Installers who fit out shops, offices and large flats need the indoor unit of a ducted split air conditioner. It hangs in the shallow void above a false ceiling, draws in room air, and cools, dries and filters it. It then blows the air into a supply duct. The outdoor unit and the wall keypad exist already. Much of the work is replacement, so the ceiling rods, duct and refrigerant lines are already in place.

Installers work from below, on a ladder. A caretaker cleans the filters, and a fitter must be able to reach the fan without taking down the duct. The drain may have to leave at either end. Water must not drip on the ceiling.

This is a middle-priced trade product. The maker is a sheet-metal and coil shop. Panel-sized press tools can't be paid for at this volume, and its fin press punches at most 40 holes in one fin.

| Need | Target or limit |
|---|---|
| Volume | 3,000 a year |
| Height | 410 mm at most |
| Length × depth, overall | 1,800 × 950 mm at most |
| Mass | 95 kg at most |
| Ceiling rods | four M10, on 1,574 × 648 mm; mounts hold 1.5 times the weight without yielding |
| Supply duct | slips over a mouth of 874 × 240 mm outside |
| Cooling | 8.5 kW or more |
| Air | 1,750 m³/h or more against 60 Pa |
| Power and control | 230 V, 60 Hz; 300 W at most; three speeds; calls the outdoor unit |
| Refrigerant | R-410A; 45° flares for 9.52 mm liquid and 19.05 mm suction lines; 46 bar liquid side, 34.5 bar suction side |
| Drain | 22 mm hose, either end |
| Ceiling void | 27 °C, 60 % humidity: no sweating |
| Filters | washable, out from below without tools |

## Design

**What the void and the rods settle**

1. *Body between the rods.* The rods stand 1,574 mm apart, so a body 1,537 mm long leaves 18.5 mm from each rod's centre to the casing. The body is 748 mm deep and 368 mm high. With hangers, filter frame and duct collar it measures 1,633 × 849 × 368 mm.

2. *Hangers open at the side.* Four 3 mm steel brackets have 12 mm slots, so rods that are already in place swing in from the side. Turned-down tips keep the washers from slipping off. At the brief's limit, evenly shared, each hanger carries 95 × 9.81 × 1.5 / 4 = 349 N. The pull acts 18 mm from the middle of the bracket's leg. At the upper bolt hole the section modulus is (40 − 6.6) × 3² / 6 = 50 mm³, which gives about 125 MPa. Uneven rods can put the load on two hangers and double that, to 2 × 125 = 250 MPa. The casing's DX51D sheet has no guaranteed yield point, so the hangers are S350GD galvanised sheet, which yields at no less than 350 MPa. A pull test must still settle the strength, and their bends need a trial for cracks.

3. *Casing of 1 mm galvanised sheet.* Folded rims stiffen it. Sheet of 1.5 mm would add about 3.5 m² × 0.5 mm × 7.85 = 14 kg and take the unit past 95 kg.

**Moving the air in a low box**

4. *Pull through the coil, don't push.* If the blowers came first, each 232 mm outlet would have to spread to half the coil, 654 mm. At 15° a side that takes 211 / tan 15° = 787 mm. With blowers and coil added, it breaks the 950 mm depth limit. Drawing air through loads the coil evenly in a short box. The price is a drain pan under suction, which needs a trap.

5. *Two wheels, one motor.* One wheel of the same proportions and speed would need 1.26 times the diameter. Its scroll would grow from 302 to 380 mm high. That only just fits under 410 mm, and it would feed an 874 mm duct from one narrow outlet. Two 203 × 203 mm forward-curved wheels spread the flow and keep the box low. A double-shaft, three-speed motor of 267 W drives both, so there is one capacitor and one set of leads.

6. *Wheel gaps.* The cut-off stands 11.5 mm from the wheel. The folded blade tabs clear the inlet bells by 116 − 10 − 102.3 = 3.7 mm. That is tight, so hub position is checked at assembly.

**Boiling refrigerant, catching water**

7. *Upright coil, four rows.* The face is 300 × 1,308 mm, or 0.39 m². At 1,750 m³/h the air meets it at 0.486 / 0.392 = 1.24 m/s. Three rows with the same tube count would be 400 mm high. With the 32 mm below the coil that makes 432 mm, over the limit.

8. *Two fin slabs.* Four rows of twelve tubes need 48 holes, and the press makes 40. Two slabs of 24 holes solve this. Each has 480 aluminium fins at 2.7 mm pitch. Copper hairpins laced through both slabs tie them together.

9. *Four equal circuits.* Each has six hairpins and five return bends. Four capillaries, each laid out on the same 260 mm path, share the liquid equally and drop its pressure. A strainer guards their 1.2 mm bores.

10. *Pressure.* The thinnest tube is the belled hairpin end: 3.45 × 9.6 / (2 × 0.45) = 37 MPa. On the liquid side the strainer's 0.8 mm shell sees the most: 4.6 × 14.28 / (2 × 0.8) = 41 MPa. Copper softened by brazing yields at about 60 MPa. The header is weakened by its 19 mm suction hole: the stress there must be worked out before release, and it needs a proof test.

11. *Pipe stay.* A 3 mm brass plate is brazed to both pipes and screwed to the end panel. It takes the fitter's spanner force before it reaches the coil.

12. *A pan that drains both ways.* The floor falls 6 mm from front and rear to a gutter level with the bottom of the stubs' bores. A 22 mm stub leaves at each end, and one is capped. Since either may be used, the gutter has no fall along its length. The installer hangs the drain end a few millimetres low. Without an overflow switch a blocked drain would spill, so a float switch sits astride the pan's front rim near the pipe end, bedded in silicone. It opens with the water about 12 mm below the rim. If the far end hangs 5 mm low, 7 mm is left there: 1,512 × 336 × 7 mm, or 3.6 litres. I estimate the water on the coil at 0.1 mm on 21.5 m² of fin surface, or 2.2 litres. A trial with the drain blocked must confirm it.

**Keeping the skin dry**

13. *5 mm closed-cell foam on the cold walls.* Air at 27 °C and 60 % has a dew point of 18.6 °C. With 12 °C inside, I estimate the skin at about 21 °C. PVC spacers part the coil's end plates from the side panels, and nylon ones the pipe stay. The steel plate over the coil still joins it to the top panel, so the heat crossing there must be worked out, and the test in damp air must watch that edge. Round the duct mouth, only two patches below it have foam yet: the front panel is bare above the mouth, at its sides and at the motor support. Bare steel there would lie roughly midway between 12 and 27 °C, near the dew point, so it must be lined before release. The control box gets 10 mm of foam, and its cover a gasket.

**Hands from below**

14. *Filters.* Two aluminium mesh filters, 643 × 307 × 12 mm, stand in seats with raised tips. Removing one cover strip with four thumb screws doesn't drop them. Each is lifted just over 5 mm, swung inward and let down through a 647 × 34 mm window.

15. *Front tray on a hook.* With its screws out, the tray still hangs until it is lifted 5 mm and drawn forward.

16. *Fan deck on keyholes.* Eight M6 studs on the front panel carry motor and blowers. With the nuts slackened from inside and the motor leads undone, the deck slides 12 mm sideways, comes back and goes down. The duct stays on.

17. *Controls in one end door.* A fused board closes one of three relays for the speed and a fourth to call the outdoor unit. Only the bare board is in the model yet: fuse, relays and terminals must still be chosen and added. A sensor on the coil stops the compressor when it frosts. The float switch sits in this sensor's lead. When it opens, the board must read the broken lead as frost and drop the call to the outdoor unit until the water has gone.

**How the shop makes it**

- Panels, trays, doors, pan and fan deck: turret punched and folded. This asks for one bend radius per sheet thickness and open corners. The casing is powder coated; the fan parts stay galvanised.
- Short or narrow pieces such as collar and filter guides: laser cut, then folded.
- Hangers and blades: progressive dies, since 12,000 hangers and 192,000 blades a year pay for them.
- Scroll sides: pressed, with a shallow bell and generous radii.
- Copper: cut, bent and torch brazed, with room left for the flame.
- Foam: cut with steel-rule dies, so outlines stay plain.
- Bought: motor, capacitor, strainer, flare unions, filter mesh, sensors, float switch, terminal block, glands, fasteners.

**Order of assembly**

1. Press in studs and nuts; weld the collar, filter frame and pan; coat; stick in the foam.
2. Lace, expand and braze the coil. Leak test it, then add baffle and coil sensor.
3. Build and balance the wheels. Put each into its scroll through the outlet, then screw in the cut-off.
4. Bolt support and motor to the deck, slide on the blowers and hang the deck on the front panel.
5. Join filter frame and side panels to the coil over the spacers. Add rear tray with pan and float switch, upper plate and top.
6. Fit the front panel with its fan deck, then doors and controls. Wire, and hook in the front tray.
7. Add covers, pipe seals, hangers and drain cap. Test earth, insulation and running.

**Check against the brief**

| Target | Verdict |
|---|---|
| 3,000 a year | no panel-sized press tools; hours and cost per unit aren't worked out yet |
| Height | met: 368 mm of 410 mm |
| Length × depth | met: 1,633 × 849 mm of 1,800 × 950 mm |
| Mass | met by estimate: the pieces add up to about 84.5 kg of the 95 kg allowed, over my 76 kg budget; weigh the first unit |
| Rods | spacing met: 1,574 × 648 mm; strength to be tested |
| Duct mouth | met: 874 × 240 mm |
| Cooling, air flow | to be tested |
| Power and control | three speeds and compressor signal wired, board to be completed; the 267 W motor leaves 33 W of the 300 W for it, so total draw must be measured at 60 Hz |
| Refrigerant | flares met; header stress to be worked out, pressures to be tested |
| Drain | size and ends met: 22 mm stubs at both; the fitting instructions must give the fall and a trap, its depth worked out from the fan's suction |
| No sweating | open: line the bare steel round the duct mouth, work out the heat through the plate over the coil, then test; in damper voids the installer must lag the box |
| Filters | met: thumb screws only, though each filter must be lifted first |

Two more weak spots remain. The level gutter relies on careful hanging. The fan deck's stiffness and the unit's sound are still to be measured.

design.py (build123d, millimetres) builds the pieces and their assembly, and ends with product, the parts list, where each made piece names the folder of its shop programs. Its other words: bodies: what moves as one, the first standing still; joins: how the copies of a body hold; joints: a tree, each at 0 in the pose drawn; cables: drawn only; order: each copy with the way it comes from, and how far; show: about six seconds of the product at work; stands: false if it is held, hung or bolted down; mounted: what a wall, door or bench holds; yearly: how many are made in a year; spec: the ratings, loads, sizes and flows of such a product. Part 1 of 3:

FILE: design.py
"""Low-height ducted indoor unit of a split air conditioner, 9.7 kW.

x runs along the cabinet (+x is the left end, -x the pipe end), y from the filter face to the supply face.
Panels share the cabinet's origin: the middle of its rear bottom edge.
"""
from math import atan2, cos, degrees, dist, radians, sin, tan

from build123d import *


# Cabinet
LENGTH, DEPTH, HEIGHT = 1537, 748, 368
T, RIM, GAP = 1, 25, 1  # sheet (its inner bend radius is the same), rim of top and trays, gap at seams
KNEE = 2 * T
END, MID = LENGTH / 2, HEIGHT / 2
WALL = END - T
WALL_Z = (3, HEIGHT - 3)
SEAM, RETURN_Y, LIP = 367, 665, 12
DOOR_Y = (SEAM + GAP / 2, RETURN_Y - GAP)
DOOR_SCREW_EDGE, DOOR_SCREW_Z = 8, 105
JAMB_W, JAMB_H = 38, 316
FOAM, LINING_L, LINING_W, TRAY_LINING_W, DECK_LINING, HANGER_LINING = 5, 754, 370, 355, (280, 54), (52, 126)
SEAM_TAPE, PAN_TAPE = (1500, 20), 25
HOOK_W, HOOK_LIP, TRAY_LIFT = 8, 4, 5  # the front tray hooks over the rear one, and comes off once lifted
DOOR_Z, SILL_Z, SILL_W = (T + TRAY_LIFT, WALL_Z[1]), T + FOAM + TRAY_LIFT, 30  # the sill stiffens the front panel's lower edge
COLLAR_W, COLLAR_H, COLLAR_OUT, COLLAR_Z, COLLAR_FLANGE = 874, 240, 23, 205, 17  # supply duct face
PIPE_WINDOW = [(92, 48), (190, 48), (190, 290), (106, 290), (106, 95), (92, 95)]
PIPE_COVER_Y, PIPE_COVER_Z = (86, 208), (40, 300)
CLEAR, PILOT, BOLT_CLEAR = 4.8, 3.2, 6.6  # holes for ST4.2 screws and M6 bolts
COIL_SLOT = 8  # slots at the left end take up 2 mm either way in the coil's length
STUD_D, PANEL_EARTH = 4, (275, 200)  # the cabinet's earth stud

# Hangers: slots for M10 rods on 1574 x 648
HANGER_T, HANGER_W, HANGER_LEG, HANGER_OUT, HANGER_TIP, HANGER_Z = 3, 40, 67, 49, 11, 215
HANGER_Y, ROD_OUT, ROD_SLOT, BOLT_DROP = (63, 711), 19.5, 12, (17, 55)
NUT_PLATE, NUT_T, NUT_COLLAR, JIG_HOLE = (36, 110), 3, 2.6, 5

# Filter frame and filters
FRAME_L, FRAME_H, FRAME_OUT, FRAME_X = 1313, 317, 78, 36
FRAME_Z = (MID - FRAME_H / 2, MID + FRAME_H / 2)
STILE, STILE_H, STILE_FACE, STILE_FLANGE = FRAME_L / 2 - T, 310, 32, 21
GUIDE_L, GUIDE_LIP, GUIDE_FOOT, GUIDE_HOLE = 1305, 16, 19, 10
POST_W, POST_LIP = 26, 7
FILTER_L, FILTER_H, FILTER_T, FILTER_RIM, FILTER_X = 643, 307, 12, 14, 326
# A filter stands in two seats; lifted over their tips and swung inward, it comes down through the bottom rail
TRACK, SLOT, DROP_PLAY, SEAT_W, SEAT_TIP, SEAT_X, KEEPER_FLARE = (-57, -23), FILTER_T + 2, 4, 30, 6, 200, (4, 7)
FILTER_Y = TRACK[0] + T + SLOT / 2
CRIMPS, CRIMP_DEPTH, MESH_COLUMNS = 38, 4, 40
COVER_SCREWS, COVER_NUT_HOLE, COVER_LAP = [357 * k for k in (-1.5, -0.5, 0.5, 1.5)], 5.4, 8

PAN_X, PAN_Y, PAN_FOOT, PAN_RIM, PAN_RISE = 756, (6, 346), 13, 40, 6
DRAIN_D, DRAIN_WALL, DRAIN_L, DRAIN_Y, DRAIN_Z = 22, 1.5, 41, 90, 18
GUTTER_Z = DRAIN_Z - DRAIN_D / 2 + DRAIN_WALL - T  # the floor falls from both sides to a gutter, level with the bottom of the stubs' bores
CAP_D, CAP_BORE, CAP_L, CAP_FLOOR = 32, 21, 20, 4
FLOAT_X, FLOAT_IN, FLOAT_TOP = -645, 12, 5  # the float switch, measured from the pan's front rim

# Coil: four rows of 3/8 inch tube in four circuits
TUBE_D, TUBE_WALL, PITCH, ROW, ROWS, CIRCUITS = 9.52, 0.5, 25, 21.65, 4, 4
CIRCUIT = [(3, 2), (1, 2), (1, 1), (3, 1), (3, 0), (1, 0), (2, 0), (0, 0), (0, 1), (2, 1), (2, 2), (0, 2)]  # row and tube, from inlet to outlet
HAIRPIN_SPAN = 2 * ROW  # a hairpin skips a row, for an easy bend
EXPANDED_D, EXPANDED_BORE = 9.8, 8.83  # the legs, once a bullet has swelled them into fins and plates
BELL_BORE, BELL_WALL, FLARE = 9.6, 0.45, 0.5  # their ends are belled for the bends, and flared for a ring of braze
FINNED, COIL_Y, COIL_Z, TIER = 1308, 15, 32, 3 * PITCH
TAPE_W, TAPE_GAP, TAPE_L, BAFFLE_Y = 15, 0.7 * FOAM, FINNED - 6, (14, 90)  # foam tapes keep the air from passing over and under the fins
FIN_T, FINS, FIN_BLOCKS, SLABS = 0.15, 20, 24, 2  # nine full-height fins an inch, laced twenty at a time in two slabs; flat
SLAB_W = ROWS * ROW / SLABS
FIN_PITCH = FINNED / FIN_BLOCKS / FINS
COIL_X = (FRAME_X - FINNED / 2, FRAME_X + FINNED / 2)
PLATE_Y, PLATE_LOW, PLATE_TOP, PLATE_FLANGE = 110, COIL_Z - TAPE_GAP, COIL_Z + CIRCUITS * TIER + TAPE_GAP, 22
SPACER_T, SPACER_W, SPACER_L, FRAME_SCREW_Z = 8, 20, 284, (-127, 0, 127)  # plastic keeps the coil's cold from the casing
BEND_WALL, STUB_WALL, BEND_LEG, LAP, STICK_OUT = 0.7, 0.5, 18, 7, 10
TUBE_END = COIL_X[0] - T - STICK_OUT
HEADER_D, HEADER_WALL, HEADER_X, HEADER_Z, PLUG_RIM = 28, 1.5, -690, (48, 334), 3
SUCTION_D, SUCTION_WALL, SUCTION_R, SUCTION_Y = 19.05, 1, 38, 109
LIQUID_WALL, LIQUID_R, LIQUID_Y, LIQUID_TURN = 0.8, 20, 158, -586
PIPE_Z, PIPE_END, SOCKET, BRAZE_GAP = 68, -788, 10, 0.1
CAPILLARY_D, CAPILLARY_WALL, CAPILLARY_R, CAPILLARY_L = 3, 0.9, 8, 260  # four pass 225 kg/h of R-410A from 27 bar: 10 kW
CAPILLARY_TIP = 10  # how far each end stands past its joint, out of reach of the braze
DISTRIBUTOR_D, DISTRIBUTOR_L, DISTRIBUTOR_X, CHAMBER, PORT = 19, 28, -662, (14, 22), 3
STRAINER_D, STRAINER_WALL, STRAINER_L, STRAINER_SOCKET = 15.88, 0.8, 50, (16, 8)
BUSH_D, BUSH_L, TEST_BAR, LIQUID_BAR = 11, 10, 34.5, 46
STAY_Y, STAY_T, STAY_W, STAY_SCREW_D, STAY_SPACER_D, PIPE_SEAL, SQUEEZE = (76, 218), 3, 32, 5, 10, (92, 26), 1.5
PIPES = [(SUCTION_Y, SUCTION_D), (LIQUID_Y, TUBE_D)]

# Blowers
FAN_X, FAN_Z, FAN_BACK = 254, 156, 165  # FAN_BACK: from the deck to the shaft
DECK_T, DECK_W, DECK_Z, DECK_LIP, OUTLET_H = 1.5, 900, (22, 349), 15, 228
# The deck hangs by keyholes on eight studs: with their nuts slackened from inside, it slides aside and comes out below
DECK_STUD_X, DECK_STUD_Z, DECK_STUD_D, KEYHOLE_D, KEYHOLE_SLIDE = (92, 420), (39, 334), 6, 16, 12
DECK_Y = DEPTH - 2 * T - DECK_T
FAN_Y = DECK_Y - FAN_BACK
SUPPORT_W, SUPPORT_FLANGE, SUPPORT_BOLTS = 130, 51, (156, 190)
MOTOR_D, MOTOR_L, MOTOR_BASE, MOTOR_BOLTS = 143, 130, 76.2, (69.85, 107.95)  # NEMA 48 frame on a resilient base
SHAFT_D, SHAFT_L, SHAFT_FLAT, FLAT_L = 12.7, 580, 5.15, 90
SCROLL_W, SCROLL_RIM, SCROLL_CORNER, DRAW_R = 232, 18, 10, 3
SCROLL = [(FAN_BACK, 169), (-151, 169), (-151, -133), (17, -133), (FAN_BACK, -71)]
SCROLL_R = [160, 138, 124]
INLET_D, BELL_D, BELL_DEPTH, BELL_R = 160, 192, 10, (12, 5)
CUTOFF_Y, CUTOFF_Z, CUTOFF_NOSE, CUTOFF_LEG, CUTOFF_TAB = 113, (-91.5, 55), 10, 40, 20
CUTOFF_SCREWS = [(CUTOFF_Y + 11, z) for z in (-50, 5)]
WHEEL_D, WHEEL_W, WHEEL_T, RING_BORE, BLADES = 203, 203, 0.8, 162, 32
BLADE, BLADE_R, TAB_W, TAB_L, TAB_AT = [(0, 83), (0, 95), (9, 99)], 8, 4, 3, 86
HUB_D, HUB_L, SPIGOT_D, STAKE_D, STAKE_H, SET_SCREW_AT = 28, 24, 20, 23, 1.2, 14
BLADE_PLAY, STAKE_LUG, BALANCE_X, BALANCED = 0.1, (2, 0.45, 4), 80, BLADES // 2
BLADE_TURN = 8  # a hex key passes between two blades to the set screw
CLIP_X, LEADS_Y, CLIP_H = (-160, -350), FAN_Y + 30, 8
LEADS_Z = FAN_Z + SCROLL[0][1] + T + CLIP_H

# Controls; sizes in the plane of the box's back wall
BOX_W, BOX_H, BOX_DEPTH, BOX_FLANGE, BOX_FOAM = 200, 296, 75, 20, 10
BOX_WINDOW, BOX_COVER, WINDOW_Z, GASKET_T, GASKET_GAP = (170, 240), (204, 268), 204, 3, 2
BOX_Y = sum(DOOR_Y) / 2
BOX = Plane(origin=(-WALL + BOX_DEPTH, BOX_Y, MID), x_dir=(0, -1, 0), z_dir=(-1, 0, 0)).location
BOARD, BOARD_T, BOARD_AT, STANDOFF = (160, 100), 1.6, 80, 7
BOARD_HOLES = [(u, v) for u in (-74, 0, 74) for v in (-44, 44)]
POLE, FUSE_AT = 7.62, (42, -22.75)
TERMINALS = {"L": (48, -42), "N": (48 + POLE, -42), "LOW": (14, -42), "COMP": (14 + POLE, -42),
             "HIGH": (-22, -42), "MED": (-22 + POLE, -42), "SENSOR": (45, 43), "KEYPAD": (18, 43), "COIL": (-38, 43)}
BLOCK, BLOCK_AT, BLOCK_PITCH, BLOCK_HOLES = (76, 26, 16), (35, -40), 12, 66
CAPACITOR, CAPACITOR_AT, CAPACITOR_EAR = (47, 32, 22), (-62, -70), 23
EARTH_AT, LUG_T, LOCK_T = (-15, -92), 0.8, 0.5
GROMMET_AT, GROMMET_HOLE, GROMMET_BORE = (115, 35), 20, 8
GLANDS, GLAND_D = [(25, -129), (75, -129)], 20  # M20 glands for supply and keypad, straight into the box
SENSOR_AT, SENSOR_D, SENSOR_L = (-560, 9.5), 6, 18  # short enough to be drawn out under the top

MIN_Z, MAX_Z = (Align.CENTER, Align.CENTER, Align.MIN), (Align.CENTER, Align.CENTER, Align.MAX)
SIDES = (1, -1)
PX, NX, PY, NY, PZ, NZ = (1, 0, 0), (-1, 0, 0), (0, 1, 0), (0, -1, 0), (0, 0, 1), (0, 0, -1)


def facing(way, points):
    return [Location(Plane(origin=p, z_dir=way)) for p in points]


def end_wall(side, x, spots):
    return facing((side, 0, 0), [(side * x, y, z) for y, z in spots])


def across(x, a, b):
    """A place midway between two points of a section, with its y axis from one to the other."""
    return Pos(x, (a[0] + b[0]) / 2, (a[1] + b[1]) / 2) * Rot(degrees(atan2(b[1] - a[1], b[0] - a[0])), 0, 0)


TUBES = [(COIL_Y + (row + 0.5) * ROW, COIL_Z + c * TIER + (k + 0.25 + row % 2 / 2) * PITCH) for c in range(CIRCUITS) for row, k in CIRCUIT]
SLAB_TUBES = [(y, z) for y, z in TUBES if y < COIL_Y + SLAB_W]
INLETS, OUTLETS = TUBES[::len(CIRCUIT)], TUBES[len(CIRCUIT) - 1::len(CIRCUIT)]
HEADER_Y, DISTRIBUTOR_Z = OUTLETS[0][0], (INLETS[0][1] + INLETS[-1][1]) / 2
PORTS = [(LIQUID_Y + PORT * a, DISTRIBUTOR_Z + PORT * b) for a, b in ((1, -1), (-1, -1), (-1, 1), (1, 1))]
COIL_SENSOR_AT = (TUBE_END - 6, *TUBES[len(CIRCUIT) + 3])  # on the second circuit's second return bend
STUB_L = TUBE_END + LAP - (HEADER_X + HEADER_D / 2 - 4)
FRAME_SCREW_X = [FRAME_X + s * (FRAME_L / 2 + 9.5) for s in SIDES]
TOP_Z, LOW_Z, FRONT_X = HEIGHT - 14, 11, [s * x for s in SIDES for x in (*DECK_STUD_X, 700)]
CORNER_X = [*FRAME_SCREW_X, END - 20, 20 - END]
PLATE_SCREW_X = (COIL_X[0] - 13, COIL_X[1] + 13)

# Pan head tapping screws ST4.2 x 9.5, by the seam that they close
SCREWS = {
    "top rear": facing(NY, [(x, 0, TOP_Z) for x in (*CORNER_X, 300, -300)]),
    "top front": facing(PY, [(x, DEPTH, TOP_Z) for x in FRONT_X]),
    "low rear": facing(NY, [(x, 0, LOW_Z) for x in CORNER_X]),
    "low front": facing(PY, [(x, DEPTH, SILL_Z + 7) for x in FRONT_X]),
    "baffle": facing(NZ, [(x, COIL_Y + row * ROW, PLATE_LOW - T) for x in PLATE_SCREW_X for row in (1, 3)]),
    "upper plate": facing(PZ, [(x, COIL_Y + row * ROW, PLATE_TOP + T) for x in PLATE_SCREW_X for row in (0.5, 2.5)]),
    "pipe cover": end_wall(-1, WALL + T, [(y, z) for y in (96, 199) for z in (120, 280)]),
    "scrolls": facing(PY, [(f * FAN_X + s * (SCROLL_W / 2 + 11), DECK_Y + DECK_T, COLLAR_Z + z)
                           for f in SIDES for s in SIDES for z in (-90, 0, 90)]),
    "box": end_wall(-1, WALL, [(BOX_Y + s * (BOX_W / 2 + 13), MID + z) for s in SIDES for z in (-110, 110)]),
    "box cover": end_wall(-1, WALL + GASKET_GAP + T, [(BOX_Y + s * (BOX_WINDOW[0] / 2 + 8), WINDOW_Z + z) for s in SIDES for z in (-90, 90)]),
    "controls": [BOX * Pos(BLOCK_AT[0] + s * BLOCK_HOLES / 2, BLOCK_AT[1], 3) for s in SIDES]
    + [BOX * Pos(CAPACITOR_AT[0], CAPACITOR_AT[1] - CAPACITOR_EAR, 3)],
}
for s in SIDES:
    SCREWS["top", s] = end_wall(s, END, [(y, TOP_Z) for y in (68, 305)])
    SCREWS["top bay", s] = end_wall(s, END, [(y, TOP_Z) for y in (525, 685)])
    SCREWS["low", s] = end_wall(s, END, [(y, LOW_Z) for y in (68, 300)])
    SCREWS["door", s] = end_wall(s, WALL, [(DOOR_Y[0] + DOOR_SCREW_EDGE, DOOR_SCREW_Z), (DOOR_Y[1] - DOOR_SCREW_EDGE, DOOR_SCREW_Z)])
    SCREWS["end plate", s] = end_wall(s, FRAME_L / 2 + s * FRAME_X, [(y, MID + k * dz) for y, dz in ((-67, 111), (-15, 91)) for k in SIDES])
    for f in SIDES:
        SCREWS["cut-off", f, s] = end_wall(s, s * f * FAN_X + SCROLL_W / 2 + T, [(FAN_Y + y, FAN_Z + z) for y, z in CUTOFF_SCREWS])

HANGERS = [Pos(s * WALL, y, HANGER_Z) * Rot(0, 0, 90 - 90 * s) for s in SIDES for y in HANGER_Y]
HANGER_BOLTS = [h * Pos(HANGER_T, 0, -drop) * Rot(0, 90, 0) for h in HANGERS for drop in BOLT_DROP]
DECK_BOLTS = facing(PY, [(a * SUPPORT_BOLTS[0] / 2, DECK_Y + DECK_T, COLLAR_Z + b * SUPPORT_BOLTS[1] / 2) for a in SIDES for b in SIDES])
BASE_BOLTS = facing(NY, [(a * MOTOR_BOLTS[0] / 2, FAN_Y + MOTOR_BASE - 2, FAN_Z + b * MOTOR_BOLTS[1] / 2) for a in SIDES for b in SIDES])
FANS = [Pos(f * FAN_X, FAN_Y, FAN_Z) for f in SIDES]
FRAME_SCREWS = facing(NY, [(x, T, MID + dz) for x in FRAME_SCREW_X for dz in FRAME_SCREW_Z])
STAY_SCREWS = end_wall(-1, WALL, [(y, PIPE_Z) for y in STAY_Y])
DECK_STUDS = facing(NY, [(s * x, DEPTH - T, z) for x in DECK_STUD_X for s in SIDES for z in DECK_STUD_Z])
GROMMETS = [BOX * Pos(s * (BOX_W / 2 - T / 2), *GROMMET_AT) * Rot(0, 90 * s, 0) for s in SIDES]
GLAND_PLACES = [BOX * Pos(u, v, BOX_DEPTH) for u, v in GLANDS]
EARTHS = [BOX * Pos(EARTH_AT) * Rot(0, 0, 90), *facing(PX, [(T - WALL, *PANEL_EARTH)])]
PLANES = {"X": Plane.YZ, "Y": Plane.XZ, "Z": Plane.XY}


def section(points, t, radii=None):
    """Bent sheet seen from its edge: one face follows the points, and the metal lies to their left."""
    here, *corners, end = points = [Vector(p) for p in points]
    ways = [(b - a).normalized() for a, b in zip(points, points[1:])]
    with BuildSketch() as sketch:
        with BuildLine():
            for corner, a, b, r in zip(corners, ways, ways[1:], radii or [t] * len(corners)):
                reach = (r + t * (a.cross(b).Z > 0)) * tan(radians(a.get_angle(b) / 2))
                Line(here, corner - a * reach)
                TangentArc(corner - a * reach, here := corner + b * reach, tangent=a)
            Line(here, end)
            offset(amount=t, side=Side.LEFT)
        make_face()
    return sketch.sketch


def prism(axis, sketch, start, end):
    way = getattr(Axis, axis).direction
    return extrude(Pos(way * start) * (PLANES[axis] * sketch), end - start, dir=way, mode=Mode.PRIVATE)


def fold(axis, points, start, end, t=T, radii=None, hand=1):
    """Adds a run of bent sheet along an axis; hand -1 mirrors its section."""
    points = points if hand > 0 else [(-u, v) for u, v in reversed(points)]
    add(prism(axis, section(points, t, radii), start, end))


def block(x, y, z, mode=Mode.ADD):
    with Locations((min(x), min(y), min(z))):
        Box(*(abs(b - a) for a, b in (x, y, z)), align=Align.MIN, mode=mode)


def holes(d, places, depth=6):
    with Locations(*places):
        Hole(d / 2, depth)


def screw_holes(d, *seams):
    holes(d, [place for seam in seams for place in SCREWS[seam]])


def coil_holes(places):
    """Round holes at the pipe end, slots along the cabinet at the other."""
    holes(CLEAR, places)
    with BuildSketch() as slot:
        SlotOverall(COIL_SLOT, CLEAR)
    add([Plane(p.position, PX, p.z_axis.direction) * prism("Z", slot.sketch, -6, 6) for p in places if p.position.X > 0], mode=Mode.SUBTRACT)


def keyholes():
    with BuildSketch() as keyhole:
        SlotCenterPoint((-KEYHOLE_SLIDE / 2, 0), (0, 0), BOLT_CLEAR)
        with Locations((-KEYHOLE_SLIDE, 0)):
            Circle(KEYHOLE_D / 2)
    add([Pos(stud.position) * prism("Y", keyhole.sketch, -6, 0) for stud in DECK_STUDS], mode=Mode.SUBTRACT)


def notch(x, y, z, width, way):
    """A round-ended notch in an end wall, open upward (way 1) or downward (-1)."""
    with BuildSketch(Plane.YZ.offset(x), mode=Mode.PRIVATE) as slot:
        with Locations((y, z + 20 * way)):
            SlotCenterToCenter(40, width, rotation=90)
    add(prism("X", slot.sketch_local, x - 3, x + 3), mode=Mode.SUBTRACT)


def pipe(points, d, wall, radius):
    with BuildPart() as part:
        with BuildLine() as path:
            FilletPolyline(*points, radius=radius)
        with BuildSketch(Plane(points[0], z_dir=Vector(points[1]) - Vector(points[0]))):
            Circle(d / 2)
            Circle(d / 2 - wall, mode=Mode.SUBTRACT)
        sweep(path=path.line)
    return part.part


def straight(d, wall, length):
    with BuildPart() as part:
        Cylinder(d / 2, length, align=MIN_Z)
        Hole(d / 2 - wall)
    return part.part


def u_bend(span, leg, d, wall):
    with BuildPart() as part:
        with BuildSketch(Plane.YZ) as ring:
            with Locations((span / 2, 0)):
                Circle(d / 2)
                Circle(d / 2 - wall, mode=Mode.SUBTRACT)
        revolve(axis=Axis((0, 0, 0), NZ), revolution_arc=180)
        extrude(ring.sketch, -leg)
        extrude(Pos(0, -span) * ring.sketch, -leg)
    return part.part


# ---- Cabinet
def make_top_panel():
    low = HEIGHT - RIM
    with BuildPart() as part:
        fold("X", [(DEPTH, low), (DEPTH, HEIGHT), (0, HEIGHT), (0, low)], KNEE - END, END - KNEE)
        fold("Y", [(END, low), (END, HEIGHT), (-END, HEIGHT), (-END, low)], KNEE, DEPTH - KNEE)
        screw_holes(CLEAR, "top rear", "top front", *[(seam, s) for seam in ("top", "top bay") for s in SIDES])
    return part.part


def make_rear_tray():
    with BuildPart() as part:
        fold("Y", [(-END, RIM), (-END, 0), (END, 0), (END, RIM)], KNEE, SEAM - KNEE)
        fold("X", [(0, RIM), (0, 0), (SEAM, 0), (SEAM, RIM), (SEAM - HOOK_W, RIM)], KNEE - END, END - KNEE)
        for side in SIDES:
            block((side * (END - LIP), side * END), (SEAM - KNEE, SEAM), (0, RIM), Mode.SUBTRACT)
            block((side * (END - LIP), side * (END - KNEE)), (SEAM - HOOK_W, SEAM), (RIM - KNEE, RIM), Mode.SUBTRACT)
            notch(side * END, DRAIN_Y, DRAIN_Z, DRAIN_D + 1, 1)
        screw_holes(CLEAR, "low rear", ("low", 1), ("low", -1))
    return part.part


HOOK_Y = SEAM - HOOK_W - GAP

def make_front_tray():  # with its screws out it hangs on its hook; pressed up against the doors, the hook passes
    with BuildPart() as part:
        fold("Y", [(-END, RIM), (-END, 0), (END, 0), (END, RIM)], SEAM + KNEE, DEPTH - KNEE)
        fold("X", [(HOOK_Y, RIM - HOOK_LIP), (HOOK_Y, RIM), (SEAM, RIM), (SEAM, 0), (DEPTH, 0), (DEPTH, RIM)], KNEE - END, END - KNEE)
        for side in SIDES:
            block((side * (END - LIP), side * END), (HOOK_Y - T, SEAM + KNEE), (0, RIM + T), Mode.SUBTRACT)
        screw_holes(CLEAR, "low front")
    return part.part

def side_panel(side):
    with BuildPart() as part:
        fold("Z", [(side * FRAME_X + FRAME_L / 2 + GAP / 2, T), (WALL, T), (WALL, SEAM - GAP / 2)], *WALL_Z, hand=side)
        notch(side * WALL, DRAIN_Y, DRAIN_Z, DRAIN_D + 1, -1)
        screw_holes(PILOT, "top rear", "low rear", ("top", side), ("low", side))
        coil_holes(FRAME_SCREWS)
        holes(BOLT_CLEAR, HANGER_BOLTS)
    return part.part


def make_left_panel():
    return side_panel(1)


def make_right_panel():
    with BuildPart() as part:
        add(side_panel(-1))
        with BuildSketch(Plane.YZ.offset(-WALL)):
            Polygon(*PIPE_WINDOW, align=None)
        extrude(amount=T, both=True, mode=Mode.SUBTRACT)
        screw_holes(PILOT, "pipe cover")
        holes(BOLT_CLEAR, STAY_SCREWS)
        holes(STUD_D, EARTHS[1:])
    return part.part


def make_pipe_cover():
    with BuildPart() as part:
        block((-WALL - T, -WALL), PIPE_COVER_Y, PIPE_COVER_Z)
        notch(-WALL, SUCTION_Y, PIPE_Z, 23, -1)
        notch(-WALL, LIQUID_Y, PIPE_Z, 12, -1)
        screw_holes(CLEAR, "pipe cover")
    return part.part


def door(side):
    low, high = DOOR_Z
    with BuildPart() as part:
        block((side * WALL, side * (WALL - T)), DOOR_Y, (low + KNEE, high - KNEE))
        fold("Y", [(WALL - LIP, low), (WALL, low), (WALL, high), (WALL - LIP, high)], DOOR_Y[0] + RIM, DOOR_Y[1] - RIM, hand=side)
        screw_holes(CLEAR, ("door", side))
        screw_holes(PILOT, ("top bay", side))
    return part.part


def make_access_door():
    return door(1)


def make_control_door():
    with BuildPart() as part:
        add(door(-1))
        with BuildSketch(Plane.YZ.offset(-WALL)):
            with Locations((BOX_Y, WINDOW_Z)):
                Rectangle(*BOX_WINDOW)
        extrude(amount=T, both=True, mode=Mode.SUBTRACT)
        screw_holes(CLEAR, "box")
        screw_holes(PILOT, "box cover")
        holes(GLAND_D + 0.3, GLAND_PLACES)
    return part.part


def make_jamb():  # spot welded behind a seam, for a door to lap on
    with BuildPart() as part:
        fold("Z", [(0, -JAMB_W / 2), (0, JAMB_W / 2), (-LIP, JAMB_W / 2)], -JAMB_H / 2, JAMB_H / 2)
        holes(PILOT, facing(PX, [(0, DOOR_SCREW_EDGE, s * (MID - DOOR_SCREW_Z)) for s in SIDES]))
    return part.part


def make_front_panel():
    with BuildPart() as part:
        fold("Z", [(WALL, RETURN_Y), (WALL, DEPTH - T), (-WALL, DEPTH - T), (-WALL, RETURN_Y)], SILL_Z + KNEE, WALL_Z[1])
        fold("X", [(DEPTH - T - SILL_W, SILL_Z), (DEPTH - T, SILL_Z), (DEPTH - T, WALL_Z[1])], KNEE - WALL, WALL - KNEE)
        with Locations((0, DEPTH, COLLAR_Z)):
            Box(COLLAR_W - 2 * T, RIM, COLLAR_H - 2 * T, mode=Mode.SUBTRACT)
        screw_holes(PILOT, "top front", "low front", ("top bay", 1), ("top bay", -1))
        holes(DECK_STUD_D, DECK_STUDS)
        holes(BOLT_CLEAR, HANGER_BOLTS)
    return part.part


def collar(length):
    with BuildPart() as part:
        fold("X", [(0, COLLAR_FLANGE), (0, -T), (COLLAR_OUT + T, -T)], -length / 2, length / 2)
    return part.part


def make_collar_rail():
    return collar(COLLAR_W)


def make_collar_end():
    return collar(COLLAR_H - 2 * T - GAP / 2)


def make_hanger():
    with BuildPart() as part:
        fold("Y", [(HANGER_OUT, -HANGER_TIP), (HANGER_OUT, 0), (0, 0), (0, -HANGER_LEG)], -HANGER_W / 2, HANGER_W / 2, HANGER_T)
        with BuildSketch():
            with Locations((ROD_OUT + HANGER_OUT / 2, 0)):
                SlotCenterToCenter(HANGER_OUT, ROD_SLOT)
        extrude(amount=-HANGER_TIP, mode=Mode.SUBTRACT)
        holes(BOLT_CLEAR, facing(PX, [(0, 0, -drop) for drop in BOLT_DROP]))
    return part.part


def make_nut_plate():  # spot welded behind each hanger, with two tapped M6 collars
    with BuildPart() as part:
        with BuildSketch():
            RectangleRounded(*NUT_PLATE, 4)
        extrude(amount=NUT_T)
        with GridLocations(0, BOLT_DROP[1] - BOLT_DROP[0], 1, 2):
            Cylinder((6 + NUT_T) / 2, NUT_T + NUT_COLLAR, align=MIN_Z)
            Hole(3)
        Hole(JIG_HOLE / 2)
    return part.part


# ---- Self-adhesive lining on every cold wall; drawn flat where it steps over a jamb or flange
def span(u, v):
    return Pos(sum(u) / 2, sum(v) / 2), u[1] - u[0], v[1] - v[0]


def spots(plane, *seams):
    """Holes for the points of these seams' screws."""
    return [(tuple(plane.to_local_coords(place.position))[:2], FOAM) for seam in seams for place in SCREWS[seam]]


def lining(at, width, height, windows=(), rounds=(), t=FOAM):
    with BuildPart() as part:
        with BuildSketch():
            with Locations(at):
                RectangleRounded(width, height, 2)
            for middle, *size in windows:
                with Locations(middle):
                    RectangleRounded(*size, 1, mode=Mode.SUBTRACT)
            for middle, d in rounds:
                with Locations(middle):
                    Circle(d / 2, mode=Mode.SUBTRACT)
        extrude(amount=t)
    return part.part


LINED_X, LINED_TOP = WALL - T - FOAM, HEIGHT - T - FOAM
JAMB_LIPS = (DOOR_Y[0] + JAMB_W / 2, DOOR_Y[1] - JAMB_W / 2)
NUT_WINDOWS = [(Pos(y, HANGER_Z - sum(BOLT_DROP) / 2), NUT_PLATE[0] + 2, NUT_PLATE[1] + 2) for y in HANGER_Y]


def make_long_lining():
    return lining(Pos(), LINING_L, LINING_W)


def make_tray_lining():
    return lining(Pos(), LINING_L, TRAY_LINING_W)


def side_lining(windows=(), rounds=()):
    notches = [span((DRAIN_Y - DRAIN_D / 2, DRAIN_Y + DRAIN_D / 2), (0, DRAIN_Z + DRAIN_D / 2)), span((PAN_Y[1] - 3, PAN_Y[1] + 2), (0, PAN_RIM + 2))]
    screws = spots(Plane.YZ, ("top", 1), ("low", 1), ("door", 1))
    return lining(*span((T + KNEE, JAMB_LIPS[0] - T - GAP / 2), DOOR_Z), [NUT_WINDOWS[0], *notches, *windows], [*screws, *rounds])


def make_left_lining():
    return side_lining()


def make_right_lining():
    (rear, low), (front, _), (_, top), (step, _), (_, knee), _ = PIPE_WINDOW
    return side_lining([span((step, front), (low, top)), span((rear, front), (low, knee))],
                       [*spots(Plane.YZ, "pipe cover"), *[((y, PIPE_Z), STAY_SPACER_D) for y in STAY_Y], (PANEL_EARTH, 36)])


def make_pipe_cover_lining():
    _, (front, _), (_, top), (step, _), (_, knee), _ = PIPE_WINDOW
    return lining(*span((step + GAP, front - GAP), (knee, top - GAP)))


def make_left_return_lining():
    return lining(*span((COIL_X[1] + PLATE_FLANGE + GAP, LINED_X), (PAN_RIM + 2, LINED_TOP)), rounds=spots(Plane.XZ, "top rear"))


def make_right_return_lining():
    return lining(*span((-LINED_X, COIL_X[0] - PLATE_FLANGE - GAP), (PAN_RIM + 2, LINED_TOP)), rounds=spots(Plane.XZ, "top rear"))


def door_lining(windows=(), seams=()):
    size = span((JAMB_LIPS[0] + GAP / 2, JAMB_LIPS[1] - GAP / 2), (DOOR_Z[0] + KNEE, DOOR_Z[1] - KNEE))
    return lining(*size, windows, spots(Plane.YZ, ("top bay", 1), *seams))


def make_access_door_lining():
    return door_lining()


def make_control_door_lining():
    return door_lining([(Pos(BOX_Y, MID), BOX_W, BOX_H)], ["box"])


def make_corner_lining():
    size = span((JAMB_LIPS[1] + T + GAP / 2, DEPTH - 2 * T - FOAM), (SILL_Z + KNEE, WALL_Z[1]))
    return lining(*size, NUT_WINDOWS[1:], spots(Plane.YZ, ("top bay", 1), ("door", 1)))


def make_end_lining():  # on the front panel, beside the fan deck
    size = span((DECK_W / 2 + KEYHOLE_SLIDE + GAP, WALL - KNEE), (SILL_Z + KNEE, LINED_TOP))
    return lining(*size, rounds=spots(Plane.XZ, "top front", "low front"))


def make_hanger_lining():  # over a nut plate
    return lining(Pos(), *HANGER_LINING)


def make_deck_lining():
    return lining(Pos(), *DECK_LINING)


def make_box_lining():  # five pads wrap the control box and shut its corners
    return lining(Pos(), BOX_W + 2 * BOX_FOAM, BOX_H + 2 * BOX_FOAM, rounds=spots(Plane(BOX), "controls"), t=BOX_FOAM)


def make_box_side_lining():
    return lining(*span((-BOX_H / 2, BOX_H / 2), (-T, BOX_DEPTH - T - FOAM)), rounds=[(GROMMET_AT, GROMMET_HOLE + 3)], t=BOX_FOAM)


def make_box_end_lining():
    return lining(*span((-BOX_W / 2 - BOX_FOAM, BOX_W / 2 + BOX_FOAM), (-T, BOX_DEPTH - T - FOAM)), t=BOX_FOAM)


def make_cover_gasket():  # keeps the fans from drawing damp air through the box
    return lining(Pos(BOX_Y, WINDOW_Z), *BOX_COVER, [(Pos(BOX_Y, WINDOW_Z), *BOX_WINDOW)], spots(Plane.YZ, "box cover"), GASKET_T)


def tape(length, width, t=FOAM):
    with BuildPart() as part:
        Box(length, width, t, align=MAX_Z)
    return part.part


def make_pipe_seal():  # two close round the pipes, over the cover's notches
    with BuildPart() as part:
        with BuildSketch():
            with Locations(((SUCTION_Y + LIQUID_Y) / 2, PIPE_SEAL[1] / 2)):
                Rectangle(*PIPE_SEAL)
            for y, d in PIPES:
                with Locations((y, 0)):
                    Circle(d / 2 - SQUEEZE, mode=Mode.SUBTRACT)
        extrude(amount=FOAM / 2, both=True)
    return part.part


# ---- Filter frame: its pieces have their origin at the frame's middle, on the rear face
def make_top_rail():
    with BuildPart() as part:
        block((-STILE, STILE), (-FRAME_OUT, T), (0, T))
    return part.part


def make_bottom_rail():
    with BuildPart() as part:
        add(make_top_rail())
        with Locations(*[(s * FILTER_X, sum(TRACK) / 2) for s in SIDES]):
            Box(FILTER_L + DROP_PLAY, TRACK[1] - TRACK[0], 4 * T, mode=Mode.SUBTRACT)  # the filters pass here
        holes(CLEAR, [(x, TRACK[0] - GUIDE_HOLE) for x in COVER_SCREWS])
    return part.part


def make_filter_guide():
    with BuildPart() as part:
        fold("X", [(0, GUIDE_LIP), (0, 0), (GUIDE_FOOT, 0)], -GUIDE_L / 2, GUIDE_L / 2)
        holes(COVER_NUT_HOLE, [(x, GUIDE_HOLE) for x in COVER_SCREWS])
    return part.part


def make_filter_keeper():  # behind the filters' upper edge; its flare leads them in
    flare = (KEEPER_FLARE[0], GUIDE_LIP + KEEPER_FLARE[1])
    with BuildPart() as part:
        fold("X", [flare, (0, GUIDE_LIP), (0, 0), (GUIDE_LIP, 0)], -GUIDE_L / 2, GUIDE_L / 2)
    return part.part


def make_filter_seat():
    with BuildPart() as part:
        fold("X", [(0, GUIDE_LIP), (0, 0), (SLOT + 2 * T, 0), (SLOT + 2 * T, SEAT_TIP)], -SEAT_W / 2, SEAT_W / 2)
    return part.part


def on_stile(places):
    return [Pos(-FRAME_X, 0, -MID) * place for place in places]


def make_outer_stile():
    face = TRACK[0] - T
    with BuildPart() as part:
        fold("Z", [(STILE, -FRAME_OUT), (STILE, face), (STILE - STILE_FACE, face)], -STILE_H / 2, STILE_H / 2)
        holes(PILOT, on_stile(SCREWS["end plate", 1]))
    return part.part


def make_inner_stile():
    face = TRACK[1] + T
    with BuildPart() as part:
        fold("Z", [(STILE - STILE_FACE, face), (STILE, face), (STILE, 2 * T), (STILE + STILE_FLANGE, 2 * T)], -STILE_H / 2, STILE_H / 2)
        holes(PILOT, on_stile(SCREWS["end plate", 1]))
        coil_holes(on_stile(FRAME_SCREWS))
    return part.part


def make_frame_post():
    with BuildPart() as part:
        fold("Z", [(POST_W / 2, -POST_LIP), (POST_W / 2, 0), (-POST_W / 2, 0), (-POST_W / 2, -POST_LIP)], -STILE_H / 2, STILE_H / 2)
    return part.part


def make_frame_end_plate():
    with BuildPart() as part:
        block((STILE, STILE + T), (-FRAME_OUT, 0), (-FRAME_H / 2, FRAME_H / 2))
        holes(CLEAR, on_stile(SCREWS["end plate", 1]))
    return part.part


def make_filter_cover():
    with BuildPart() as part:
        block((-STILE, STILE), (TRACK[0] - GUIDE_FOOT, TRACK[1] + COVER_LAP), (-T, 0))
        holes(CLEAR, [(x, TRACK[0] - GUIDE_HOLE) for x in COVER_SCREWS])
    return part.part


def filter_rim(length):
    with BuildPart() as part:
        with BuildSketch(Plane.XZ):
            with Locations((0, FILTER_RIM / 2)):
                Trapezoid(length, FILTER_RIM, 45)
        extrude(amount=FILTER_T / 2, both=True)
        with Locations((0, 0, T)):
            Box(length, FILTER_T - 2 * T, FILTER_RIM, align=MIN_Z, mode=Mode.SUBTRACT)
    return part.part


def make_filter_rail():
    return filter_rim(FILTER_L)


def make_filter_stile():
    return filter_rim(FILTER_H)


def make_filter_mesh():
    length, height, thick = FILTER_L - 2 * T, FILTER_H - 2 * T, FILTER_T - 2 * T
    wave, column = height / CRIMPS, (FILTER_L - FILTER_RIM) / MESH_COLUMNS
    front = [(CRIMP_DEPTH * (1 - k % 2) - thick / 2, (k * wave - height) / 2) for k in range(2 * CRIMPS + 1)]
    with BuildPart() as part:
        with BuildSketch(Plane.YZ):
            Polygon(*front[::-1], *[(y + thick - CRIMP_DEPTH, z) for y, z in front], align=None)
        extrude(amount=length / 2, both=True)
        with Locations(Plane.XZ), GridLocations(column, wave, MESH_COLUMNS, CRIMPS - 1):
            Box(column - 1, wave / 2, 2 * thick, mode=Mode.SUBTRACT)
    return part.part


# ---- Drain pan
PAN = [(PAN_Y[0], PAN_RIM), (PAN_FOOT, GUTTER_Z + PAN_RISE), (DRAIN_Y, GUTTER_Z), (PAN_Y[1], GUTTER_Z + PAN_RISE), (PAN_Y[1], PAN_RIM)]


def make_drain_pan():  # its rear wall leans back under the coil plates' flanges
    with BuildPart() as part:
        fold("X", PAN, -PAN_X, PAN_X)
        ear = WALL - T - 0.35  # two ears centre it between the end walls
        block((-ear, ear), (PAN_Y[1] - T, PAN_Y[1]), (PAN_RIM / 2, PAN_RIM))
    return part.part


def make_pan_end():
    low, front = DRAIN_Z - DRAIN_D / 2 - KNEE, PAN_Y[1] - T
    with BuildPart() as part:
        with BuildSketch(Plane.YZ):
            Polygon(*PAN[:2], (PAN_FOOT, low), (front, low), (front, PAN_RIM), align=None)
            with Locations((DRAIN_Y, DRAIN_Z)):
                Circle(DRAIN_D / 2 + 0.15, mode=Mode.SUBTRACT)
        extrude(amount=T)
    return part.part


def make_baffle():  # screwed under the coil, it shuts the room below the fins and leaves the pan open for cleaning
    rear, front = BAFFLE_Y
    with BuildPart() as part:
        fold("X", [(front, PLATE_LOW), (rear, PLATE_LOW), (rear, PLATE_LOW - LIP)], COIL_X[0] - PLATE_FLANGE, COIL_X[1] + PLATE_FLANGE)
        coil_holes(SCREWS["baffle"])
    return part.part


def make_coil_seal():  # 5 thick when free; drawn as the fins squeeze it
    return tape(TAPE_L, TAPE_W, TAPE_GAP)


def make_drain_stub():
    return straight(DRAIN_D, DRAIN_WALL, DRAIN_L)


def make_drain_cap():
    with BuildPart() as part:
        Cylinder(CAP_D / 2, CAP_L, align=MAX_Z)
        fillet(part.edges().sort_by(Axis.Z)[-1], 2)
        with Locations((0, 0, -CAP_FLOOR)):
            Cylinder(CAP_BORE / 2, CAP_L, align=MAX_Z, mode=Mode.SUBTRACT)
    return part.part


def make_float_switch():  # sits astride the pan's front rim, bedded in silicone, and opens as the water rises; drawn with its float down
    with BuildPart() as part:
        block((-9, 9), (-FLOAT_IN - 9, 3), (-6, FLOAT_TOP))
        block((-9, 9), (0, 3), (-12, 0))
        block((-9, 9), (-T, 0), (-6, 0), Mode.SUBTRACT)
        with Locations((0, -FLOAT_IN, -23.5)):
            Cylinder(2.5, 20, align=MIN_Z)
        with Locations((0, -FLOAT_IN, -22)):
            Cylinder(8, 10, align=MIN_Z)
    return part.part


# ---- Coil
def make_fin_block():
    with BuildPart() as part:
        with Locations(*[(COIL_Y, COIL_Z, k * FIN_PITCH) for k in range(FINS)]):
            Box(SLAB_W, CIRCUITS * TIER, FIN_T, align=Align.MIN)
        with Locations(*SLAB_TUBES):
            Cylinder(EXPANDED_D / 2 + FIN_T, FINNED / FIN_BLOCKS, align=MIN_Z)
            Hole(EXPANDED_D / 2)
    return part.part


def coil_plate(side):
    x, rear = side * FRAME_X + FINNED / 2, 3 * T + SPACER_T
    with BuildPart() as part:
        fold("Y", [(x + PLATE_FLANGE, PLATE_TOP), (x, PLATE_TOP), (x, PLATE_LOW), (x + PLATE_FLANGE, PLATE_LOW)], COIL_Y - 1, PLATE_Y, hand=side)
        fold("Z", [(x, COIL_Y), (x, rear), (x + PLATE_FLANGE, rear)], PAN_RIM + 2, PLATE_TOP - 2 * KNEE, hand=side)
        holes(EXPANDED_D, end_wall(side, x, TUBES))
        holes(PILOT, FRAME_SCREWS, LIP)
        screw_holes(PILOT, "upper plate", "baffle")
    return part.part


def make_coil_spacer():
    with BuildPart() as part:
        Box(SPACER_W, SPACER_T, SPACER_L)
        holes(CLEAR, facing(PY, [(0, 0, z) for z in FRAME_SCREW_Z]))
    return part.part


def make_left_coil_plate():
    return coil_plate(1)


def make_right_coil_plate():
    return coil_plate(-1)


def make_upper_plate():
    front, rear_end = COIL_Y + ROWS * ROW + KNEE, T + KNEE
    with BuildPart() as part:
        block((COIL_X[0] - PLATE_FLANGE, COIL_X[1] + PLATE_FLANGE), (rear_end + KNEE, front - KNEE), (PLATE_TOP, PLATE_TOP + T))
        fold("X", [(T, WALL_Z[1]), (T, PLATE_TOP), (front - T, PLATE_TOP), (front - T, PLATE_TOP - LIP)], COIL_X[0] + GAP, COIL_X[1] - GAP)
        coil_holes(SCREWS["upper plate"])
        holes(PILOT, SCREWS["top rear"][-2:])
        holes(SENSOR_D, [(*SENSOR_AT, PLATE_TOP)])
    return part.part

HAIRPIN_LEG = FINNED + 2 * T + STICK_OUT + LAP


def hairpin_blank():
    return u_bend(HAIRPIN_SPAN, HAIRPIN_LEG, TUBE_D, TUBE_WALL)


def leg_face(tube, expanded, bell):
    mouth = -HAIRPIN_LEG
    return [(-2, tube / 2), (1 - LAP, expanded / 2), (mouth + LAP + 2, expanded / 2), (mouth + LAP, bell / 2), (mouth + 1, bell / 2), (mouth, bell / 2 + FLARE)]


def make_hairpin():  # its legs are expanded, belled and flared after lacing
    outer, inner = leg_face(TUBE_D, EXPANDED_D, BELL_BORE + 2 * BELL_WALL), leg_face(TUBE_D - 2 * TUBE_WALL, EXPANDED_BORE, BELL_BORE)
    with BuildPart() as part:
        add(u_bend(HAIRPIN_SPAN, 2, TUBE_D, TUBE_WALL))
        for y in (HAIRPIN_SPAN / 2, -HAIRPIN_SPAN / 2):
            with BuildSketch(Plane(origin=(0, y, 0))):
                Polygon(*outer, *inner[::-1], align=None)
            revolve(axis=Axis((0, y, 0), PX))
    return part.part

def make_return_bend():
    return u_bend(PITCH, BEND_LEG, TUBE_D, BEND_WALL)


def make_header():
    with BuildPart() as part:
        add(straight(HEADER_D, HEADER_WALL, HEADER_Z[1] - HEADER_Z[0]))
        holes(BELL_BORE, facing(PX, [(HEADER_D / 2, 0, z - HEADER_Z[0]) for _, z in OUTLETS]))
        holes(SUCTION_D + BRAZE_GAP, facing(PY, [(0, HEADER_D / 2, PIPE_Z - HEADER_Z[0])]), LIP)
    return part.part


def make_header_stub():
    return straight(TUBE_D, STUB_WALL, STUB_L)


SUCTION = [(HEADER_X, HEADER_Y + 8, PIPE_Z), (HEADER_X, SUCTION_Y, PIPE_Z), (PIPE_END, SUCTION_Y, PIPE_Z)]
STRAINER_X = DISTRIBUTOR_X - STRAINER_SOCKET[1]
LIQUID = [(STRAINER_X + STRAINER_L - SOCKET, LIQUID_Y, DISTRIBUTOR_Z), (LIQUID_TURN, LIQUID_Y, DISTRIBUTOR_Z),
          (LIQUID_TURN, LIQUID_Y, PIPE_Z), (PIPE_END, LIQUID_Y, PIPE_Z)]


def capillary(circuit):
    """All capillaries have one length, so that the circuits get equal flows."""
    apart = dist(INLETS[circuit], PORTS[circuit])
    start, end = TUBE_END + LAP + CAPILLARY_TIP, DISTRIBUTOR_X - CHAMBER[1] + CAPILLARY_TIP
    turn = (start + end + apart - CAPILLARY_L) / 2
    return [(start, -apart / 2, 0), (turn, -apart / 2, 0), (turn, apart / 2, 0), (end, apart / 2, 0)]


def make_suction_pipe():
    return pipe(SUCTION, SUCTION_D, SUCTION_WALL, SUCTION_R)


def make_liquid_pipe():
    return pipe(LIQUID, TUBE_D, LIQUID_WALL, LIQUID_R)


def make_outer_capillary():
    return pipe(capillary(0), CAPILLARY_D, CAPILLARY_WALL, CAPILLARY_R)


def make_inner_capillary():
    return pipe(capillary(1), CAPILLARY_D, CAPILLARY_WALL, CAPILLARY_R)


def make_inlet_bush():
    with BuildPart() as part:
        Cylinder(TUBE_D / 2, LAP, align=MIN_Z)
        Cylinder(BUSH_D / 2, BUSH_L - LAP, align=MAX_Z)
        Hole((CAPILLARY_D + BRAZE_GAP) / 2)
    return part.part


def make_distributor():
    with BuildPart() as part:
        Cylinder(DISTRIBUTOR_D / 2, DISTRIBUTOR_L, align=MAX_Z)
        for d, depth in (STRAINER_SOCKET, CHAMBER):
            Hole(d / 2, depth)
        with GridLocations(2 * PORT, 2 * PORT, 2, 2):
            Hole((CAPILLARY_D + BRAZE_GAP) / 2)
    return part.part


def make_strainer():  # catches chips and scale ahead of the capillaries; its gauze is left out
    neck, r = STRAINER_L - SOCKET, STRAINER_D / 2
    outer = [(r, 0), (r, neck - 8), (BELL_BORE / 2 + STRAINER_WALL, neck - 2), (BELL_BORE / 2 + STRAINER_WALL, STRAINER_L)]
    with BuildPart() as part:
        with BuildSketch(Plane.XZ):
            Polygon(*outer, *[(x - STRAINER_WALL, z) for x, z in outer[::-1]], align=None)
        revolve(axis=Axis.Z)
    return part.part


PLUG_D = HEADER_D - 2 * HEADER_WALL - BRAZE_GAP


def make_header_plug():
    with BuildPart() as part:
        Cylinder(PLUG_D / 2, LAP, align=MIN_Z)
        Cylinder(HEADER_D / 2, PLUG_RIM, align=MAX_Z)
    return part.part


def stay_blank():
    with BuildPart() as part:
        with BuildSketch():
            SlotCenterPoint((sum(STAY_Y) / 2, PIPE_Z), (STAY_Y[1], PIPE_Z), STAY_W)
        extrude(amount=STAY_T)
        for y, d in PIPES:
            holes(d + 2 * BRAZE_GAP, [(y, PIPE_Z)])
    return part.part


def make_pipe_stay():  # brazed on both pipes and screwed to the right panel over nylon spacers
    with BuildPart() as part:
        add(stay_blank())
        holes(STAY_SCREW_D, [(y, PIPE_Z) for y in STAY_Y])
    return part.part


def flare_union(d, thread, flats):  # SAE J513 45 degree flare
    with BuildPart() as part:
        with BuildSketch():
            RegularPolygon(flats / 2, 6, major_radius=False)
        extrude(amount=-SOCKET)
        with BuildSketch(Plane.XZ):
            Polygon((0, 0), (thread / 2, 0), (thread / 2, 16), (d / 2 + 2, 16), (d / 2 + 2, 18), (d / 2 - 1, 21), (0, 21), align=None)
        revolve(axis=Axis.Z)
        Hole(d / 2 - 1.2)
        Cylinder((d + BRAZE_GAP) / 2, SOCKET, align=MAX_Z, mode=Mode.SUBTRACT)
    return part.part


# ---- Blowers: their pieces have their origin on the shaft
def make_fan_deck():
    (low, high), face = DECK_Z, DECK_Y + DECK_T
    with BuildPart() as part:
        fold("X", [(face - DECK_LIP, low), (face, low), (face, high), (face - DECK_LIP, high)], -DECK_W / 2, DECK_W / 2, DECK_T)
        with Locations(*[(s * FAN_X, DECK_Y, COLLAR_Z) for s in SIDES]):
            Box(SCROLL_W, RIM, OUTLET_H, mode=Mode.SUBTRACT)
        keyholes()
        screw_holes(CLEAR, "scrolls")
        holes(BOLT_CLEAR, DECK_BOLTS)
    return part.part


def make_motor_support():  # takes the motor's overhang straight to the rims of top and tray
    web, side, tip = FAN_Y + MOTOR_BASE, SUPPORT_W / 2, SUPPORT_W / 2 + SUPPORT_FLANGE
    foot = DECK_Y - DECK_T
    with BuildPart() as part:
        fold("Z", [(-tip, foot), (-side, foot), (-side, web), (side, web), (side, foot), (tip, foot)],
             DECK_Z[0] + 2 * DECK_T + GAP, DECK_Z[1] - 2 * DECK_T - GAP, DECK_T)
        keyholes()
        holes(8.7, DECK_BOLTS + BASE_BOLTS)  # for M6 clinch nuts
    return part.part


def make_motor():
    with BuildPart() as part:
        Cylinder(MOTOR_D / 2, MOTOR_L, rotation=(0, 90, 0))
        fillet(part.edges().filter_by(GeomType.CIRCLE), 12)
        Cylinder(28, MOTOR_L + 30, rotation=(0, 90, 0))
        with BuildSketch(*[Plane.YZ.offset(s * (MOTOR_L / 2 + 8)) for s in SIDES]):
            Polygon((0, -32), (MOTOR_BASE, -65), (MOTOR_BASE, 65), (0, 32), align=None)
        extrude(amount=1, both=True)
        block((-MOTOR_L / 2 - 9, MOTOR_L / 2 + 9), (MOTOR_BASE - 2, MOTOR_BASE), (-73, 73))
        holes(8.7, [Pos(0, -FAN_Y, -FAN_Z) * bolt for bolt in BASE_BOLTS])
        holes(SHAFT_D + 0.05, [Rot(0, 90, 0)], MOTOR_L)
    return part.part


def make_motor_shaft():
    with BuildPart() as part:
        Cylinder(SHAFT_D / 2, SHAFT_L, rotation=(0, 90, 0))
        chamfer(part.edges().filter_by(GeomType.CIRCLE), 1)
        for s in SIDES:
            block((s * SHAFT_L / 2, s * (SHAFT_L / 2 - FLAT_L)), (-SHAFT_D, SHAFT_D), (SHAFT_FLAT, SHAFT_D), Mode.SUBTRACT)
    return part.part


def scroll_dish(inset, height):
    """The room inside a scroll side's outer (inset 0) or inner face, with the bell still closed."""
    with BuildPart() as part:
        with BuildSketch(Plane.YZ.offset(inset)):
            with BuildLine():
                FilletPolyline(*SCROLL, radius=[SCROLL_CORNER, *SCROLL_R, SCROLL_CORNER], close=True)
            make_face()
            if inset:
                offset(amount=-inset)
        extrude(amount=height - inset)
        fillet(part.faces().sort_by(Axis.X)[0].edges(), DRAW_R + T - inset)
        deep, mouth = inset - BELL_DEPTH, BELL_D / 2 - inset * tan(radians(22.5))
        bell = [(inset, mouth + 10), (inset, mouth), (deep, mouth - BELL_DEPTH), (deep, 0)]
        with BuildSketch():
            with BuildLine():
                FilletPolyline(*bell, radius=[BELL_R[0] + inset, BELL_R[1] - inset])
                Polyline(bell[-1], (inset + 1, 0), (inset + 1, mouth + 10), bell[0])
            make_face()
        revolve(axis=Axis.X)
    return part.part


SCROLL_SCREWS = [Pos(-FAN_X - SCROLL_W / 2, -FAN_Y, -FAN_Z) * place for place in SCREWS["scrolls"][:3]]


def make_left_scroll_side():
    with BuildPart() as part:
        add(scroll_dish(0, SCROLL_RIM))
        add(scroll_dish(T, SCROLL_RIM + 1), mode=Mode.SUBTRACT)
        holes(INLET_D, [Rot(0, 90, 0)], RIM)
        holes(PILOT, SCROLL_SCREWS)
        holes(CLEAR, facing(PX, [(0, y, z) for y, z in CUTOFF_SCREWS]))
    return part.part


def make_right_scroll_side():
    return mirror(make_left_scroll_side(), Plane.YZ)


def make_scroll_wrapper():
    start = Vector(SCROLL[-1]) + (Vector(SCROLL[-2]) - Vector(SCROLL[-1])).normalized() * T / 2
    with BuildPart() as part:
        fold("X", [(start.X, start.Y), *SCROLL[-2::-1]], -SCROLL_W / 2 - SCROLL_RIM, SCROLL_W / 2 + SCROLL_RIM, T, SCROLL_R[::-1])
    return part.part


def make_cut_off():
    side, (low, high) = SCROLL_W / 2, CUTOFF_Z
    tip = (CUTOFF_Y + CUTOFF_LEG * cos(radians(30)), high - CUTOFF_LEG * sin(radians(30)))
    with BuildPart() as part:
        fold("X", [tip, (CUTOFF_Y, high), (CUTOFF_Y, low)], KNEE - side, side - KNEE, T, [CUTOFF_NOSE])
        fold("Z", [(-side, CUTOFF_Y + CUTOFF_TAB), (-side, CUTOFF_Y), (side, CUTOFF_Y), (side, CUTOFF_Y + CUTOFF_TAB)],
             CUTOFF_SCREWS[0][1] - LIP, CUTOFF_SCREWS[1][1] + LIP)
        holes(PILOT, [p for s in SIDES for p in end_wall(s, side, CUTOFF_SCREWS)])
    return part.part


BLADE_END = WHEEL_W / 2 - WHEEL_T
BLADE_PLACES = [Rot(360 / BLADES * k + BLADE_TURN, 0, 0) for k in range(BLADES)]


def blade_blank():
    with BuildPart() as part:
        fold("X", BLADE, -BLADE_END, BLADE_END, WHEEL_T, [BLADE_R])
        block((-WHEEL_W / 2 - TAB_L, WHEEL_W / 2 + TAB_L), (-WHEEL_T, 0), (TAB_AT - TAB_W / 2, TAB_AT + TAB_W / 2))
    return part.part
